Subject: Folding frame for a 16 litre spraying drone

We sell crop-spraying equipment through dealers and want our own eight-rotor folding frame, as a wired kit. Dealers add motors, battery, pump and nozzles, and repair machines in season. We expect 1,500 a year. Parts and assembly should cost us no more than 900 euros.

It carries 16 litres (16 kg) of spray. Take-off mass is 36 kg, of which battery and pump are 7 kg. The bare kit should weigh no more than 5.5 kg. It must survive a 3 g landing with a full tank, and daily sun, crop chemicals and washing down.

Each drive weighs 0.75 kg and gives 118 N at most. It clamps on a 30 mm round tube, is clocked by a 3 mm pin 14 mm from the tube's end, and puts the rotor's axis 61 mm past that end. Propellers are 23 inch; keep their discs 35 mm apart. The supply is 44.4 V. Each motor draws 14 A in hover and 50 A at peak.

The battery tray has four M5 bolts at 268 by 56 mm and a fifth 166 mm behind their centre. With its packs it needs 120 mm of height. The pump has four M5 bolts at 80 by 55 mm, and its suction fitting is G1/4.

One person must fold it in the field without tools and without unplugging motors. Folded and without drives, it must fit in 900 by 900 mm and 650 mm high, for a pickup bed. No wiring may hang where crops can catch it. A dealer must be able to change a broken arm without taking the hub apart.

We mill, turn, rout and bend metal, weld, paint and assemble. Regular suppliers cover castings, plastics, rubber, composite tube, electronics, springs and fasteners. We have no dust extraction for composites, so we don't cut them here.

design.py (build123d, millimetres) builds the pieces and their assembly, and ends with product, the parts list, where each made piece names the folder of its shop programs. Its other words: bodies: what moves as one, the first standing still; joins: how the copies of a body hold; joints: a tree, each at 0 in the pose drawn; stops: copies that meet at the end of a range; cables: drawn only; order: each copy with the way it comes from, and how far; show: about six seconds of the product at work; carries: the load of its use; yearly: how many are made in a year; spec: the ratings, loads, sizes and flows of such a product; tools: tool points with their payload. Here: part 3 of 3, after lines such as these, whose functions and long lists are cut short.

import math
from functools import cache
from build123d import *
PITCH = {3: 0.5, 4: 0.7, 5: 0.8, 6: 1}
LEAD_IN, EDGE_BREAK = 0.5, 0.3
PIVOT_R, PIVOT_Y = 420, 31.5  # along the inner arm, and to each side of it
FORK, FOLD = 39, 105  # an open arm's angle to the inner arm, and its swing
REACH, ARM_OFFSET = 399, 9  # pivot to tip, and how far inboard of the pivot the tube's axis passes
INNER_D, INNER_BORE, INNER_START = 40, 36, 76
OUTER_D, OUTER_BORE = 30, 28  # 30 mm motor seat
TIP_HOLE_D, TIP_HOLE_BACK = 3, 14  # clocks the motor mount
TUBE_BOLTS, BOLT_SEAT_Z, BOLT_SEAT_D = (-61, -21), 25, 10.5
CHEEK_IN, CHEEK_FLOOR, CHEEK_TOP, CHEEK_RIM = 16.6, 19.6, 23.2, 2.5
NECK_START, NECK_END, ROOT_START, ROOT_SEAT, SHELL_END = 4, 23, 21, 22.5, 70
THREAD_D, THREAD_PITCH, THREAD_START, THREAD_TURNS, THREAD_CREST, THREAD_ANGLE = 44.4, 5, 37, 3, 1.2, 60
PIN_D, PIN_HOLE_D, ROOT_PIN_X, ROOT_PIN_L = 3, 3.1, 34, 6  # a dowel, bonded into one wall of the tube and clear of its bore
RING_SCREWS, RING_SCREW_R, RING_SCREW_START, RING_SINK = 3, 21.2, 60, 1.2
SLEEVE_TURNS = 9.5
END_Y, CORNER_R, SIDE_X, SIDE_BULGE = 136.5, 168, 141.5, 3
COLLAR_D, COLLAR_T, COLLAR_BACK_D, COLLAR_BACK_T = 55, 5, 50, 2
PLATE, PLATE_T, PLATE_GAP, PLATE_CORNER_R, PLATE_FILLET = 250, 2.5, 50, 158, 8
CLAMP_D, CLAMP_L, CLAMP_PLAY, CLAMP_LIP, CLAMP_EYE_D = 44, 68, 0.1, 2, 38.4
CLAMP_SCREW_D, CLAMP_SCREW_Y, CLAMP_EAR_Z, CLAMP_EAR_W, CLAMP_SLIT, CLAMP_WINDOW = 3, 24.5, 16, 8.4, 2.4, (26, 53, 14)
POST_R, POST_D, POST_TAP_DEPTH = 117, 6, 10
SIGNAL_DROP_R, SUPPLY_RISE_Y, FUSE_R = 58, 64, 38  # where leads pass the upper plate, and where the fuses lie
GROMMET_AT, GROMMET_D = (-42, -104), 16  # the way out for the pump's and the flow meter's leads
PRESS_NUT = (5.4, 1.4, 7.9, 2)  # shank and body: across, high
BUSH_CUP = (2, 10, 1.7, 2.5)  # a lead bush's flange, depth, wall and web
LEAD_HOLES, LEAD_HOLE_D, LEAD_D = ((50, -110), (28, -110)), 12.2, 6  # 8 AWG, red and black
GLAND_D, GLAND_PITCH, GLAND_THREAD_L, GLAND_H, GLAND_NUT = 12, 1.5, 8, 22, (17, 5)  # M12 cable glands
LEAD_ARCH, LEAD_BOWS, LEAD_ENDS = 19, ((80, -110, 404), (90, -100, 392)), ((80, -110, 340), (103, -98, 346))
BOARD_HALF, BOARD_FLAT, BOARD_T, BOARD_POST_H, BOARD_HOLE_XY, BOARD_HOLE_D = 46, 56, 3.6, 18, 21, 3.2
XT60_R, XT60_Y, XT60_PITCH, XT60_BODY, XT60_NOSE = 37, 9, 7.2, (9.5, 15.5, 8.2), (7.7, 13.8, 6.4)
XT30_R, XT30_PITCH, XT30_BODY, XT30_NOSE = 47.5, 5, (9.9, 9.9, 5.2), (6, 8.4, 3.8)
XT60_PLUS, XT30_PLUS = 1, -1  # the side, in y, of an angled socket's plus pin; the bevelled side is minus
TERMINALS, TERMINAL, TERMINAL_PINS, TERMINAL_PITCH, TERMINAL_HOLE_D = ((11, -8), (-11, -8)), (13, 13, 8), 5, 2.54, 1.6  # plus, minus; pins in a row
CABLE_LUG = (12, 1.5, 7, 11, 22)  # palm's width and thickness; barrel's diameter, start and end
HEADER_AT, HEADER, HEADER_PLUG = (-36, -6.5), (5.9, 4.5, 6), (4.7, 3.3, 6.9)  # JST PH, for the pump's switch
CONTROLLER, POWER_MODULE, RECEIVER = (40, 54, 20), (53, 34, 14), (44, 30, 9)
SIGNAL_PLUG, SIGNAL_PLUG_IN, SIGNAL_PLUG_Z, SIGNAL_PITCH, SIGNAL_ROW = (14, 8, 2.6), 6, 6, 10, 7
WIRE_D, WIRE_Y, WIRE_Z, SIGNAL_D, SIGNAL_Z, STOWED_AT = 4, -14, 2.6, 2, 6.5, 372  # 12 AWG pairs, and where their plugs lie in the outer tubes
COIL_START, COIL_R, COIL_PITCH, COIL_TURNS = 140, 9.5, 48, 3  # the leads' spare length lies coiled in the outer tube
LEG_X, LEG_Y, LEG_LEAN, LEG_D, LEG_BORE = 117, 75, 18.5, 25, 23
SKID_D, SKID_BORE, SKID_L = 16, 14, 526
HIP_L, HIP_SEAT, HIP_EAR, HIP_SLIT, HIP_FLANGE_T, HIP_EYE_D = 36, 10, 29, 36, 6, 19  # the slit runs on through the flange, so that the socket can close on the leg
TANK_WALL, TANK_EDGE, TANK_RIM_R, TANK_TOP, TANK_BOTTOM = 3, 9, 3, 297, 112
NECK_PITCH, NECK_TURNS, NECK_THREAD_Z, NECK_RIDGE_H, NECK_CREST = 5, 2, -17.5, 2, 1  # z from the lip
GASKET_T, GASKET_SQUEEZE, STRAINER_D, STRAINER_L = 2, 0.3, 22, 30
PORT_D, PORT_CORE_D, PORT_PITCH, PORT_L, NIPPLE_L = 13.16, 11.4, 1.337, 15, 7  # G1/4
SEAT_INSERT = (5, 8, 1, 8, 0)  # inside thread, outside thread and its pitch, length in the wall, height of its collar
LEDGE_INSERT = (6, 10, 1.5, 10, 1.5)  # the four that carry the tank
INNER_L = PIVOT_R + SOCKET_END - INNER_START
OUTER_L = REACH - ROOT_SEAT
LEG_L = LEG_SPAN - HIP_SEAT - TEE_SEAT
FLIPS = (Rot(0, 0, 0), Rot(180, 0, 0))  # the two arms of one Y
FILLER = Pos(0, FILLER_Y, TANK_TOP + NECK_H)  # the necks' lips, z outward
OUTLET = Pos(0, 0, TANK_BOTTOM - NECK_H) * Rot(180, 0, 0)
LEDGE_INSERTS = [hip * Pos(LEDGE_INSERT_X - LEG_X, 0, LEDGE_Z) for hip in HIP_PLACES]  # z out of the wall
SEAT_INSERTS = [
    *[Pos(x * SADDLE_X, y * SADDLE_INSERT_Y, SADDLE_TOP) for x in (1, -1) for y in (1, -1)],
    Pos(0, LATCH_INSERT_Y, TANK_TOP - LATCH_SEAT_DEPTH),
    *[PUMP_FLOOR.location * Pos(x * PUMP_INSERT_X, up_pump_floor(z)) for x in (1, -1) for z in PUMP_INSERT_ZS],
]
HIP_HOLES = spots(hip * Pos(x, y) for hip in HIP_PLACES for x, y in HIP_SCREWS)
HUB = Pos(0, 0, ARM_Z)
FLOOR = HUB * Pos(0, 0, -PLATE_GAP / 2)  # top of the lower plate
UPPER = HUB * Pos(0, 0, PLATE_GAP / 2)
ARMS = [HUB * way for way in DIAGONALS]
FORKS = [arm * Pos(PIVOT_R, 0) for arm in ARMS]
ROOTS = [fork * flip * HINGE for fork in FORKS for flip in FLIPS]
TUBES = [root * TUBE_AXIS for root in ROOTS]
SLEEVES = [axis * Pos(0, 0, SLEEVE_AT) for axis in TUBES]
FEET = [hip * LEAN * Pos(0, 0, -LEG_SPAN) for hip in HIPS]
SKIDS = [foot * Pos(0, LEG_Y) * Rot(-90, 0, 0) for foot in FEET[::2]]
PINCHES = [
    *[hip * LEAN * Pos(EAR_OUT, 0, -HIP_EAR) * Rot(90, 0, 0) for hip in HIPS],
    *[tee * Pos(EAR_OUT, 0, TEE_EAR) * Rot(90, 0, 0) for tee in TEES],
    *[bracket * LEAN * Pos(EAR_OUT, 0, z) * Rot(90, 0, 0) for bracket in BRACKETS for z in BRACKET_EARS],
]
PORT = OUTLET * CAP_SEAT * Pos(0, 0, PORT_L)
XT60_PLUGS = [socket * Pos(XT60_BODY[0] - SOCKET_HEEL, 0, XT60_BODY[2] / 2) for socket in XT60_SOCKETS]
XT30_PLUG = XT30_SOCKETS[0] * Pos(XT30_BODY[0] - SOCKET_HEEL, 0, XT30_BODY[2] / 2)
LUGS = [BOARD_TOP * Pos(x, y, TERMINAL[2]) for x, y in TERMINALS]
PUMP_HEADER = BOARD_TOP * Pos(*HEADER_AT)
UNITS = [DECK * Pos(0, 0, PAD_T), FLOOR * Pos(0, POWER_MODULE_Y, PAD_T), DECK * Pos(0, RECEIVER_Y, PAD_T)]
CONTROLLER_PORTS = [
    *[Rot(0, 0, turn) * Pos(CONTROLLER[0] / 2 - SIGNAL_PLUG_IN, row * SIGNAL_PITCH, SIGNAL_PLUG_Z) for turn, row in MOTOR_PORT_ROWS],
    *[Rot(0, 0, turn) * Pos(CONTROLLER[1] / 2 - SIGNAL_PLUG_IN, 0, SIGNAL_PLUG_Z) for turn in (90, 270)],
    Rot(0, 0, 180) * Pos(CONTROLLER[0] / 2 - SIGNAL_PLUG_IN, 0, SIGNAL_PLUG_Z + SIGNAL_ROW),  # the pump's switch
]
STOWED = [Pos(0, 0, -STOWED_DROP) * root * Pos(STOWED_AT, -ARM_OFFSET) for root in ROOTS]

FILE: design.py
# ---------------------------------------------------------------- product


def copies(name, *numbers):
    return [f"{name}-{n}" for n in numbers]


def run(name, first, last):
    return copies(name, *range(first, last + 1))


def spot(place, *point):
    return [round(v, 3) for v in (place * Pos(*point)).position]


def way(place, *direction):
    return [round(v, 6) for v in (place * Pos(*direction)).position - place.position]


def made(name, material, finish, **more):
    return {name: {"folder": name.lower().replace(" ", "_"), "material": material, "finish": finish, **more}}


def bought(name, what, finish, **more):
    return {name: {"bought": what, "finish": finish, **more}}


def thread(male, d, pitch, start, end):
    return {"male": male, "d": d, "pitch": pitch, "from": start, "to": end}


def bought_insert(name, d, outer, pitch, length, high, grams):
    threads = [thread(False, d, PITCH[d], [0, 0, high], [0, 0, -length]), thread(True, outer, -pitch, [0, 0, 0], [0, 0, -length])]
    return bought(name, f"self-tapping brass insert M{d} for plastics, {outer} x {length}" + ", with a collar" * bool(high), "brass", material="brass", grams=grams, threads=threads)


def bought_tube(name, d, bore, length):
    grams = round(CARBON_DENSITY * math.pi / 4 * (d**2 - bore**2) * length / 1000, 1)
    return bought(name, f"roll-wrapped carbon fibre tube {d} x {bore}, 3K twill, cut to {length:.1f} and drilled", CARBON_LOOK, material="carbon fibre", grams=grams)


# The tubes are stock sizes in T300 carbon and epoxy, 55 % fibre, 70 % of the plies lengthwise: E 90 GPa, 500 MPa in bending.
#   Their supplier cuts and drills them as drawn and seals the cut edges. A glass veil under the clear coat parts them from the aluminium that grips them.
CARBON_DENSITY = 1.5  # g/cm3
PLATE_ALLOY, NYLON, STEEL = "aluminium 7075-T6", "PA6-GF30", "stainless steel"  # the shop cuts no carbon sheet, so the hub plates are aluminium
CARBON_LOOK, NYLON_LOOK, RED, WHITE = "#262628 plastic", "#2b2c2f plastic", "#d4141c plastic", "#f4f2ee plastic"
PIECES = {
    **made("Lower plate", PLATE_ALLOY, "black anodised aluminium"),
    **made("Upper plate", PLATE_ALLOY, "black anodised aluminium"),
    **made("Canopy", "ASA", RED),
    **made("Skirt", "ASA", RED),
    **made("Arm collar", "rubber EPDM", "black rubber"),
    **made("Lead bush", "rubber EPDM", "black rubber"),
    **made("Arm clamp", "aluminium A380", "black paint"),
    **bought_tube("Inner tube", INNER_D, INNER_BORE, INNER_L),
    **bought_tube("Outer tube", OUTER_D, OUTER_BORE, OUTER_L),
    **made("Y body", NYLON, NYLON_LOOK),
    **made("Arm root", NYLON, NYLON_LOOK),
    **made("Pivot bush", "stainless steel 303", STEEL),
    **made("Bolt spacer", "aluminium 6061-T6", "black anodised aluminium"),
    **made("Lock sleeve", NYLON, NYLON_LOOK),
    **made("Sleeve ring", NYLON, NYLON_LOOK),
    **made("Leg socket", "aluminium A380", "black paint"),
    **bought_tube("Leg", LEG_D, LEG_BORE, LEG_L),
    **made("Skid tee", NYLON, NYLON_LOOK),
    **bought_tube("Skid", SKID_D, SKID_BORE, SKID_L),
    **made("Cushion", "foam", "#303032 foam"),
    **made("Skid cap", "rubber EPDM", "black rubber"),
    **made("Tank bracket", "aluminium A380", "black paint"),
    **made("Tank", "HDPE", WHITE),  # tank and caps in UV-stabilised grades
    **made("Filler cap", "PP", WHITE),
    **made("Outlet cap", "PP", WHITE, threads=[thread(False, PORT_D, PORT_PITCH, [0, 0, PORT_L], [0, 0, 0])]),
    **made("Filler gasket", "rubber FKM", "black rubber"),
    **made("Outlet gasket", "rubber FKM", "black rubber"),
    **made("Power board", "FR4", "black plastic"),
    **made("Foam pad", "foam", "#303032 foam"),
    # Every machine screw that doesn't end in a locknut is bought with a threadlocking patch.
    **bought("Plate screw", "ISO7380 M4x10 with thread lock patch", STEEL),
    **bought("Post screw", "ISO7380 M3x10", STEEL),
    **bought("Board screw", "ISO7380 M3x10", STEEL),
    **bought("Clamp screw", f"ISO4762 M{CLAMP_SCREW_D}x25", STEEL),  # 1.1 N m
    **bought("Key screw", "ISO7380 M4x8", STEEL),
    **bought("Skirt screw", "ISO7380 M3x12", STEEL),
    **bought("Socket screw", "ISO7380 M4x10", STEEL),
    **bought("Press nut", "hardened stainless self-clinching nut M4, for sheet to 90 HRB", STEEL, material="stainless steel 17-4PH", grams=0.7, threads=[thread(False, 4, PITCH[4], [0, 0, -PRESS_NUT[1]], [0, 0, PRESS_NUT[3]])]),
    **bought("Hub post", f"round aluminium standoff M3 x {PLATE_GAP}, tapped at both ends", "black anodised aluminium", material="aluminium 6061-T6", grams=3.4,
             threads=[thread(False, 3, PITCH[3], [0, 0, end], [0, 0, abs(end - POST_TAP_DEPTH)]) for end in (0, PLATE_GAP)]),
    **bought("Tube bolt", "ISO7045 M5x60", STEEL),  # 2 N m over the locknut's running torque
    **bought("Tube washer", "ISO7089 M5", STEEL),
    **bought("Tube nut", "ISO7040 M5", STEEL),
    **bought("Pivot bolt", "ISO7380 M5x55", STEEL),
    **bought("Pivot washer", "ISO7089 M5", STEEL),
    **bought("Pivot nut", "ISO7040 M5", STEEL),
    **bought("Root pin", f"ISO2338 {PIN_D}x{ROOT_PIN_L}", STEEL),
    **bought("Leg screw", "ISO4762 M3x35", STEEL),
    **bought("Skid bolt", "ISO7380 M3x25", STEEL),
    **bought("Skid nut", "ISO10511 M3", STEEL),
    **bought("Ring screw", "TAPPING 2.2x9.5", STEEL),
    **bought("Pinch screw", "ISO4762 M3x25", STEEL),  # 0.4 N m over the locknut's running torque, 0.3 in the tees
    **bought("Pinch nut", "ISO10511 M3", STEEL),
    **bought("Tank screw", "ISO4762 M6x16", STEEL),  # a ball-ended key reaches it past the leg
    **bought("Tank washer", "ISO7089 M6", STEEL),
    **bought("Terminal screw", "ISO7380 M6x8", STEEL),
    **bought_insert("Ledge insert", *LEDGE_INSERT, grams=5),
    **bought_insert("Seat insert", *SEAT_INSERT, grams=1.9),
    **bought("Vent", "push-in tank breather valve 6 mm", "black rubber", material="rubber FKM", grams=1),
    **bought("Strainer", "suction strainer G1/4, 50 mesh", STEEL, material="PP", grams=5, threads=[thread(True, PORT_D, PORT_PITCH, [0, 0, 0], [0, 0, NIPPLE_L])]),
    **bought("Elbow", "push-fit swivel elbow G1/4 for 12 mm hose, with its O-rings", "black plastic", material="acetal (POM)", grams=18, threads=[thread(True, PORT_D, PORT_PITCH, [0, 0, 0], [0, 0, -NIPPLE_L])]),
    **bought("Blanking plug", "push-fit blanking plug 12 mm", "blue plastic", material="acetal (POM)", grams=3),
    **bought("Board post", f"nylon hexagon spacer M3 x {BOARD_POST_H}, tapped through", "black plastic", material="PA6", grams=0.4, threads=[thread(False, 3, PITCH[3], [0, 0, 0], [0, 0, BOARD_POST_H])]),
    **bought("XT60 socket", "AMASS XT60PW-F board socket, 60 A peak", "yellow plastic", material="PA6", grams=4),
    **bought("XT30 socket", "AMASS XT30PW-F board socket, 15 A", "yellow plastic", material="PA6", grams=1.5),
    **bought("XT60 plug", "AMASS XT60 cable plug, 60 A peak", "yellow plastic", material="PA6", grams=3.5),
    **bought("XT30 plug", "AMASS XT30 cable plug, 15 A", "yellow plastic", material="PA6", grams=1),
    **bought("Motor plug", "XT60 cable connector with two signal pins, 60 A peak", "black plastic", material="PA6", grams=4),
    **bought("Battery terminal", "press-fit power terminal M6, 25 pins, tinned brass, 250 A and 450 A for 30 s", "tin", material="brass", grams=10,
             threads=[thread(False, 6, PITCH[6], [0, 0, TERMINAL[2]], [0, 0, LEAD_IN])]),
    **bought("Battery lug", "tinned copper tube lug 10 mm2 M6, crimped, under glue-lined heat-shrink", "tin", material="copper", grams=4),
    **bought("Pump header", "JST PH board socket, 2 pins", "white plastic", material="PA6", grams=0.1),
    **bought("Pump plug", "JST PH cable plug, 2 pins", "white plastic", material="PA6", grams=0.1),
    **bought("Signal plug", "keyed 3-pin servo plug", "black plastic", material="PA6", grams=0.4),
    **bought("Gland", f"GLAND M{GLAND_D}", "black plastic"),
    **bought("Gland nut", f"nylon lock nut M{GLAND_D} x {GLAND_PITCH} for a cable gland", "black plastic", material="PA6", grams=1, threads=[thread(False, GLAND_D, GLAND_PITCH, [0, 0, 0], [0, 0, GLAND_NUT[1]])]),
    **bought("Grommet", f"closed membrane grommet for a {GROMMET_D} mm hole", "black rubber", material="rubber EPDM", grams=1),
    **bought("Flight controller", "agricultural flight controller 5 V 2 W with gyros, accelerometers and barometer", "dark grey paint", material="aluminium 6061-T6", grams=56),
    **bought("Power module", "power module 12S to 5 V 3 A with fuse and voltage sensing", "black plastic", material="aluminium 6061-T6", grams=45),
    **bought("Receiver", "2.4 GHz radio receiver 5 V 0.5 W", "black plastic", material="ABS", grams=12),
}

ARM_NUMBERS, UP, DOWN = range(1, len(ROOTS) + 1), [0, 0, 1], [0, 0, -1]
UNSCREWED, CAP_LIFT = 360 * SLEEVE_TURNS, 4 * NECK_PITCH
CAPS = {"filler": FILLER, "outlet": OUTLET}
INSERTS = {f"{kind} insert-{n}": place for kind, places in (("Ledge", LEDGE_INSERTS), ("Seat", SEAT_INSERTS)) for n, place in enumerate(places, 1)}
BOARD_SOCKETS = [*run("XT60 socket", 1, 8), *run("XT30 socket", 1, 2), "Pump header-1"]
ELECTRONICS = ("Flight controller-1", "Power module-1", "Receiver-1")


def ring_screws(n):
    return run("Ring screw", RING_SCREWS * (n - 1) + 1, RING_SCREWS * n)


BODIES = {
    "frame": ["Lower plate-1"],
    **{f"arm {n}": [f"{name}-{n}" for name in ("Arm root", "Outer tube", "Root pin", "Motor plug")] for n in ARM_NUMBERS},
    **{f"sleeve {n}": [f"Lock sleeve-{n}", f"Sleeve ring-{n}", *ring_screws(n)] for n in ARM_NUMBERS},
    "filler cap": ["Filler cap-1", "Filler gasket-1", "Vent-1"],
    "outlet cap": ["Outlet cap-1", "Outlet gasket-1", "Strainer-1", "Elbow-1", "Blanking plug-1"],
}

JOINTS = [
    *[{"name": f"fold {n}", "type": "hinge", "on": "frame", "moves": f"arm {n}", "at": spot(root, 0, 0, 0), "axis": way(root, 0, 0, 1), "range": [0, FOLD], "after": {f"lock {n}": UNSCREWED}}
      for n, root in zip(ARM_NUMBERS, ROOTS)],
    *[{"name": f"lock {n}", "type": "screw", "on": f"arm {n}", "moves": f"sleeve {n}", "at": spot(sleeve, 0, 0, 0), "axis": way(sleeve, 0, 0, 1), "pitch": THREAD_PITCH, "range": [0, UNSCREWED], "comes_out": True}
      for n, sleeve in zip(ARM_NUMBERS, SLEEVES)],
    *[{"name": name, "type": "screw", "on": "frame", "moves": f"{name} cap", "at": spot(lip, 0, 0, 0), "axis": way(lip, 0, 0, 1), "pitch": NECK_PITCH, "range": [0, 360 * CAP_LIFT / NECK_PITCH], "comes_out": True}
      for name, lip in CAPS.items()],
]

JOINS = [
    ["Canopy-1", "Skirt-1", "snap"],
    *[[f"{name}-{n}", f"Inner tube-{n}", how] for n in range(1, 5) for name, how in (("Arm clamp", "clamp"), ("Arm collar", "press"), ("Lead bush", "press"), ("Y body", "glue"))],
    *[[f"Bolt spacer-{n}", f"Y body-{(n + 1) // 2}", "glue"] for n in ARM_NUMBERS],
    *[[f"{name}-{n}", f"Arm root-{n}", "glue"] for n in ARM_NUMBERS for name in ("Outer tube", "Root pin")],
    *[[f"Motor plug-{n}", f"Outer tube-{n}", "rests"] for n in ARM_NUMBERS],
    *[[f"{name}-{n}", f"Leg-{n}", "clamp"] for n in range(1, 5) for name in ("Leg socket", "Tank bracket", "Skid tee")],
    *[[name, "Lower plate-1", "press"] for name in (*run("Press nut", 1, len(HIP_HOLES)), "Grommet-1")],
    *[[f"Cushion-{n}", f"Skid-{(n + 2) // 3}", "press"] for n in range(1, 7)],
    *[[f"Skid cap-{n}", f"Skid-{(n + 1) // 2}", "press"] for n in range(1, 5)],
    ["Filler gasket-1", "Filler cap-1", "press"], ["Outlet gasket-1", "Outlet cap-1", "press"],
    ["Vent-1", "Filler cap-1", "press"],
    *[[socket, "Power board-1", "solder"] for socket in BOARD_SOCKETS],
    *[[name, "Power board-1", "press"] for name in run("Battery terminal", 1, 2)],
    ["Blanking plug-1", "Elbow-1", "press"],
    *[[f"XT60 plug-{n}", f"XT60 socket-{n}", "press"] for n in ARM_NUMBERS], ["XT30 plug-1", "XT30 socket-1", "press"], ["Pump plug-1", "Pump header-1", "press"],
    *[[plug, "Flight controller-1", "press"] for plug in run("Signal plug", 1, len(CONTROLLER_PORTS))],
    *[[f"Foam pad-{n}", other, "glue"] for n, (plate, unit) in enumerate(zip(("Upper plate-1", "Lower plate-1", "Upper plate-1"), ELECTRONICS), 1) for other in (plate, unit)],
]


def put(names, direction=None, travel=None, **more):
    step = {"put": [names] if isinstance(names, str) else names, **more}
    return {**step, "from": direction, "travel": travel} if direction else step


def group(name, *steps):
    return {"group": name, "steps": list(steps)}

def pinch_steps(n):
    return put(f"Pinch screw-{n}", way(PINCHES[n - 1], 0, 0, 1), 30), put(f"Pinch nut-{n}", way(PINCHES[n - 1], 0, 0, -1), 10)


def skid_group(n):
    ends, tees = (way(SKIDS[n - 1], 0, 0, -1), way(SKIDS[n - 1], 0, 0, 1)), (2 * n - 1, 2 * n)
    return group(
        f"skid {n}", put(f"Skid-{n}"), put(f"Cushion-{3 * n - 1}", ends[0], SKID_L),
        *[put(name, end, SKID_L / 2) for names in (copies("Skid tee", *tees), copies("Cushion", 3 * n - 2, 3 * n), copies("Skid cap", *tees[::-1])) for name, end in zip(names, ends)],
        put(copies("Skid bolt", *tees), way(FEET[2 * n - 1], 0, 0, -1), 30), put(copies("Skid nut", *tees), way(FEET[2 * n - 1], 0, 0, 1), 30))


def leg_steps(n, travel):
    """The two legs of side n, pushed up into their sockets."""
    foot = FEET[2 * n - 1]
    return put(copies("Leg", 2 * n - 1, 2 * n), way(foot, 0, 0, -1), travel), put(copies("Leg screw", 2 * n - 1, 2 * n), way(foot, 0, -1, 0), 40)


def fork_groups(k):
    """One inner arm with its Y body and its two outer arms."""
    inward, aside, steps = way(FORKS[k - 1], -1, 0, 0), [], []
    for n in (2 * k - 1, 2 * k):
        root = ROOTS[n - 1]
        out, free = way(root, 1, 0, 0), SLEEVE_TURNS * THREAD_PITCH
        aside += [
            group(f"arm {n}", put(f"Arm root-{n}"), put(f"Outer tube-{n}", out, 50), put(f"Root pin-{n}", way(root, 0, 1, 0), 15), put(f"Motor plug-{n}", out, 45)),
            group(f"sleeve {n}", put(f"Lock sleeve-{n}"), put(f"Sleeve ring-{n}", out, 10), put(ring_screws(n), out, 15))]
        steps += [
            put(f"@arm {n}", way(root, 0, 1, 0), 60), put(f"Pivot bush-{n}", UP, 50), put(f"Pivot washer-{n}", UP, 10), put(f"Pivot bolt-{n}", UP, 60),
            put(f"Pivot washer-{n + len(ROOTS)}", DOWN, 15), put(f"Pivot nut-{n}", DOWN, 15),
            put(f"@sleeve {n}", path=[way(root, free, 0, 0), way(root, OUTER_L - free + 5, 0, 0)], lead=THREAD_PITCH, at=spot(SLEEVES[n - 1], 0, 0, 0))]
    return [*aside, group(
        f"fork {k}", put(f"Y body-{k}"), put(f"Inner tube-{k}", inward, 70),
        *[put(copies(name, 2 * k - 1, 2 * k), side, travel) for name, side, travel in (("Bolt spacer", UP, 55), ("Tube bolt", UP, 65), ("Tube washer", DOWN, 15), ("Tube nut", DOWN, 15))],
        *steps, put(f"Lead bush-{k}", inward, 15))]


# The sockets set the legs' places. The tank's brackets slide and swivel on the legs to suit the moulding, and are pinched last.
ORDER = [
    put("Lower plate-1"), put([*run("Press nut", 1, len(HIP_HOLES)), *run("Gland", 1, 2)], UP, 12), put([*run("Gland nut", 1, 2), "Grommet-1"], DOWN, 10),
    put(run("Arm clamp", 1, 4) + run("Board post", 1, 4), UP, 10), put(run("Plate screw", 1, 16) + run("Board screw", 1, 4), DOWN, 12),
    put("Skirt-1", DOWN, 35), put(run("Hub post", 1, 4), UP, 10), put(run("Skirt screw", 1, 4), DOWN, 25),
    put(run("Leg socket", 1, 4), DOWN, 20), put(run("Socket screw", 1, len(HIP_HOLES)), DOWN, 12),
    *leg_steps(1, HIP_L),
    group("filler", put("Filler cap-1"), put("Filler gasket-1", DOWN, 25), put("Vent-1", UP, 10)),
    group("outlet", put("Outlet cap-1"), put("Outlet gasket-1", UP, 25), put("Strainer-1", UP, 30), put("Elbow-1", DOWN, 12), put("Blanking plug-1", way(PORT, 0, 1, 0), 25)),
    group(
        "tank", put("Tank-1"), *[put(name, way(place, 0, 0, 1), 15) for name, place in INSERTS.items()],
        *[put(f"@{name}", way(lip, 0, 0, 1), STRAINER_L + NECK_PITCH, lead=NECK_PITCH, at=spot(lip, 0, 0, 0)) for name, lip in CAPS.items()],
        put(run("Tank bracket", 1, 4), UP, 100), put(run("Tank washer", 1, 4), UP, 25), put(run("Tank screw", 1, 4), UP, 25)),
    put("@tank", way(FEET[0], 0, 0, -1), 330),
    *leg_steps(2, 280),
    *[step for n in (1, 2) for step in (skid_group(n), put(f"@skid {n}", way(FEET[2 * n - 1], 0, 0, -1), 30))],
    *[step for n in range(1, len(PINCHES) + 1) for step in pinch_steps(n)],
    group("board", put("Power board-1"), put(BOARD_SOCKETS + run("Battery terminal", 1, 2), UP, 12)),
    put("@board", UP, 30), put(run("Board screw", 5, 8), UP, 12), put(run("Battery lug", 1, 2), UP, 10), put(run("Terminal screw", 1, 2), UP, 12),
    put("Foam pad-2", UP, 10), put("Power module-1", UP, 20), put(run("Arm collar", 1, 4), UP, 40),
    *[step for k, arm in enumerate(ARMS, 1) for step in (*fork_groups(k), put(f"@fork {k}", way(arm, 1, 0, 0), CORNER_R + 2 * COLLAR_T - INNER_START))],
    put(run("Key screw", 1, 4), UP, 12), put(run("Clamp screw", 1, 8), UP, 30),
    *[put(f"XT60 plug-{n}", way(plug, 1, 0, 0), 10) for n, plug in zip(ARM_NUMBERS, XT60_PLUGS)], put("XT30 plug-1", way(XT30_PLUG, 1, 0, 0), 8), put("Pump plug-1", UP, 10),
    put("Upper plate-1", UP, 20), put(run("Plate screw", 17, 32) + run("Post screw", 1, 4), UP, 12),
    put(copies("Foam pad", 1, 3), UP, 10), put(["Flight controller-1", "Receiver-1"], UP, 25),
    *[put(f"Signal plug-{n}", way(port, 1, 0, 0), 8) for n, port in enumerate(CONTROLLER_PORTS, 1)],
    put("Canopy-1", UP, 90),
]


def through(body, place, point, direction, z=0):
    return [body, spot(Pos(0, 0, z) * place, *point), way(place, *direction)]


def cable(d, colour, *points):
    return {"d": d, "finish": f"{colour} plastic", "through": list(points)}


def coil(n, lag):
    """A lead's spare length in outer tube n; lag sets it beside the others."""
    *turns, end = [TUBES[n - 1] * Pos(0, 0, COIL_START + lag + quarter * COIL_PITCH / 4) * Rot(0, 0, 90 * (quarter + 1)) for quarter in range(4 * COIL_TURNS + 2)]
    ahead = (0, COIL_R, COIL_PITCH / (2 * math.pi))
    return [*[through(f"arm {n}", place, (COIL_R, 0, 0), ahead) for place in turns], through(f"arm {n}", end, (COIL_R / 2, -lag, COIL_PITCH / 4), (0, 0, 1))]


def down_the_arm(n, z, pin_y, pin_z=0):
    """A lead's way from the inner tube, past the drum of hinge n and through its coil, to its stowed plug."""
    fork, root, ahead = FORKS[(n - 1) // 2] * FLIPS[(n - 1) % 2], ROOTS[n - 1], (1, 0, 0)
    return [
        through("frame", fork, (INNER_START + 60 - PIVOT_R, XT60_Y, 0), ahead, z), through("frame", fork, (TUBE_BOLTS[1], XT60_Y, 0), ahead, z),
        through(f"arm {n}", root, (NECK_START, WIRE_Y, 0), ahead, z), through(f"arm {n}", root, (COIL_START - COIL_PITCH, WIRE_Y, 0), ahead, z),
        *coil(n, z if n % 2 else -z), through(f"arm {n}", STOWED[n - 1], (-XT60_BODY[0], pin_y, 0), ahead, pin_z)]


def motor_leads(n):
    plug, port, arm, y = XT60_PLUGS[n - 1], UNITS[0] * CONTROLLER_PORTS[n - 1], ARMS[(n - 1) // 2], XT60_Y if n % 2 else -XT60_Y
    back, pin, web, ahead = XT60_BODY[0] + XT60_NOSE[0], XT60_PITCH / 2, INNER_START + BUSH_CUP[1], (1, 0, 0)
    power = [cable(WIRE_D, colour, through("frame", plug, (back, side * pin, 0), ahead), through("frame", arm, (web, y + side * pin, 0), ahead), *down_the_arm(n, side * WIRE_Z, side * pin))
             for colour, side in (("red", XT60_PLUS), ("black", -XT60_PLUS))]
    signal = cable(
        SIGNAL_D, "white", through("frame", port, (SIGNAL_PLUG[0], 0, 0), ahead), through("frame", arm, (SIGNAL_DROP_R, y, PLATE_GAP / 2), DOWN),
        *[through("frame", arm, (x, y, SIGNAL_Z + SIGNAL_D), ahead) for x in (INNER_START, web)], *down_the_arm(n, SIGNAL_Z, 0, SIGNAL_D * 1.5))
    return [*power, signal]


def battery_lead(colour, lug, hole, bow, end):
    barrel = Vector(spot(lug, 0, -CABLE_LUG[4], 0)[:2])
    heading, middle = (Vector(*hole) - barrel).normalized(), (barrel + 2 * Vector(*hole)) / 3
    return cable(
        LEAD_D, colour, through("frame", lug, (0, -CABLE_LUG[4], CABLE_LUG[2] / 2 + EDGE_BREAK), (0, -1, 0)), through("frame", HUB, (middle.X, middle.Y, LEAD_ARCH), tuple(heading)),
        through("frame", FLOOR, (*hole, GLAND_H), DOWN), through("frame", FLOOR, (*hole, -GLAND_THREAD_L), DOWN),
        ["frame", list(bow), [0.3, 0, -1]], ["frame", list(end), [end[0] - bow[0], 0, end[2] - bow[2]]])


# Supply: 44.4 V from the buyer's two 6S packs, 112 A in loaded hover and 400 A at peak, by crimped lugs and bolted terminals into the power board.
#   The two leads are 8 AWG in 200 C silicone. They bear the peak for 8 s from hover, so the flight controller is set to allow it for 3 s, and a mean of 130 A.
#   Motors 1 to 8: 44.4 V, 14 A each in hover and 50 A at peak, by a 12 AWG pair from an XT60 socket to the plug in the outer tube;
#     the buyer's 80 A speed controllers take their commands by the white two-core lead from the flight controller's outputs 1 to 8.
#     The lead bush grips them in the hub. Each coil holds 86 mm to spare: the plug draws out 60 mm past the tip, and a fold takes 25 mm.
#     A braided sleeve covers each motor's leads across the hinge; it isn't drawn
#   Pump: 44.4 V, 2 A, at the free XT30 socket, behind a transistor and a 5 A fuse on the board. It is off until the flight controller's output 9 turns it on.
#     Three free ports take the buyer's pump speed lead, flow meter, and GNSS with compass; their leads leave by the grommet.
#   Power module: 44.4 V by the other XT30 socket, behind a 2 A fuse; it gives 5 V, 3 A to the flight controller, which feeds the receiver.
#   The motors' feed has no fuse, which would drop the aircraft: the speed controllers limit the current, and the flight controller lands it on low voltage.
#   There is no stop button: the radio disarms the drives and the pump, and unplugging the battery cuts them.
CABLES = [
    *[lead for n in ARM_NUMBERS for lead in motor_leads(n)],
    *[battery_lead(*lead) for lead in zip(("red", "black"), LUGS, LEAD_HOLES, LEAD_BOWS, LEAD_ENDS)],
    *[cable(SIGNAL_D, colour, through("frame", XT30_PLUG, (XT30_BODY[0] + XT30_NOSE[0], side * XT30_PITCH / 2, 0), (1, 0, 0)), through("frame", UNITS[1], (-side * XT30_PITCH / 2, -POWER_MODULE[1] / 4, POWER_MODULE[2]), DOWN))
      for colour, side in (("red", XT30_PLUS), ("black", -XT30_PLUS))],
    cable(SIGNAL_D + 1, "black", through("frame", UNITS[1], (0, 0, POWER_MODULE[2]), UP), through("frame", UPPER, (0, SUPPLY_RISE_Y, 0), UP), through("frame", UNITS[0] * CONTROLLER_PORTS[8], (SIGNAL_PLUG[0], 0, 0), (-1, 0, 0))),
    cable(SIGNAL_D + 1, "black", through("frame", UNITS[2], (0, RECEIVER[1] / 2, SIGNAL_PLUG_Z), (0, 1, 0)), through("frame", UNITS[0] * CONTROLLER_PORTS[9], (SIGNAL_PLUG[0], 0, 0), (-1, 0, 0))),
    cable(SIGNAL_D, "white", through("frame", PUMP_HEADER, (0, 0, 1 + HEADER_PLUG[2]), UP), through("frame", UPPER, (-FUSE_R - SIGNAL_D, 0, 0), UP), through("frame", UNITS[0] * CONTROLLER_PORTS[10], (SIGNAL_PLUG[0], 0, 0), (-1, 0, 0))),
]

STOWING = ((ARM_NUMBERS[1::2], 100), (ARM_NUMBERS[::2], 92))  # two arms lie side by side on each edge of the folded square; the inner one goes first
TANK_LOAD = 225  # newtons: 16 L of spray, with the battery and the pump that the tank carries
PEAK_THRUST, ROTOR_REACH = 118, 460  # newtons of one rotor (44 in hover at 36 kg), and its distance from the pivot
ROTOR_AHEAD = (Rot(0, 0, FORK) * Pos(ROTOR_REACH, -ARM_OFFSET)).position.X  # of the pivots, along the inner arm

product = {
    "name": "Eight-rotor folding spray drone frame, 16 L",
    "yearly": 1500,
    "pieces": PIECES,
    "bodies": BODIES,
    "joins": JOINS,
    "joints": JOINTS,
    "stops": [{"joint": f"fold {n}", "at": angle, "between": [f"Arm root-{n}", f"Y body-{(n + 1) // 2}"]} for n in ARM_NUMBERS for angle in (0, FOLD)],
    "tools": [{"on": "Tank-1", "at": [0, 0, (TANK_TOP + TANK_BOTTOM) / 2], "payload_kg": 16}],
    "carries": [{"on": ["Tank-1"], "newtons": TANK_LOAD}],
    "cables": CABLES,
    "order": ORDER,
    "show": [
        {"move": {f"lock {n}": UNSCREWED for n in ARM_NUMBERS}, "seconds": 1.2},
        *[{"move": {f"fold {n}": angle for n in arms}, "seconds": 1.2} for arms, angle in STOWING],
        *[{"move": {f"fold {n}": 0 for n in arms}, "seconds": 1} for arms, _ in STOWING[::-1]],
        {"move": {f"lock {n}": 0 for n in ARM_NUMBERS}, "seconds": 1.2},
    ],
    "spec": {
        "grams": 5500,
        "size": [None, None, 575],
        "volts": 44.4,
        # The rotors stand beyond the tubes' tips. One rotor's thrust is put at the tip's hole, raised to give the same moment at the hinge;
        # that of a fork's two rotors at its Y body, raised to give the same moment at the hub
        "loads": [
            {"on": "Outer tube-1", "newtons": round(PEAK_THRUST * ROTOR_REACH / (REACH - TIP_HOLE_BACK)), "way": UP, "at": spot(TUBES[0], 0, 0, REACH - TIP_HOLE_BACK)},
            {"on": "Y body-1", "newtons": round(2 * PEAK_THRUST * (1 + ROTOR_AHEAD / (PIVOT_R - INNER_START - CLAMP_L))), "way": UP, "at": spot(FORKS[0], 0, 0, -CHEEK_FLOOR)},
        ],
        "mates": [["Outlet cap-1", "G1/4"]],
        "flows": [{"of": "water", "bar": 0.03, "in": spot(FILLER, 0, 0, -2 * TANK_WALL), "out": spot(PORT, 0, 0, 10), "bore": 6}],
    },
}
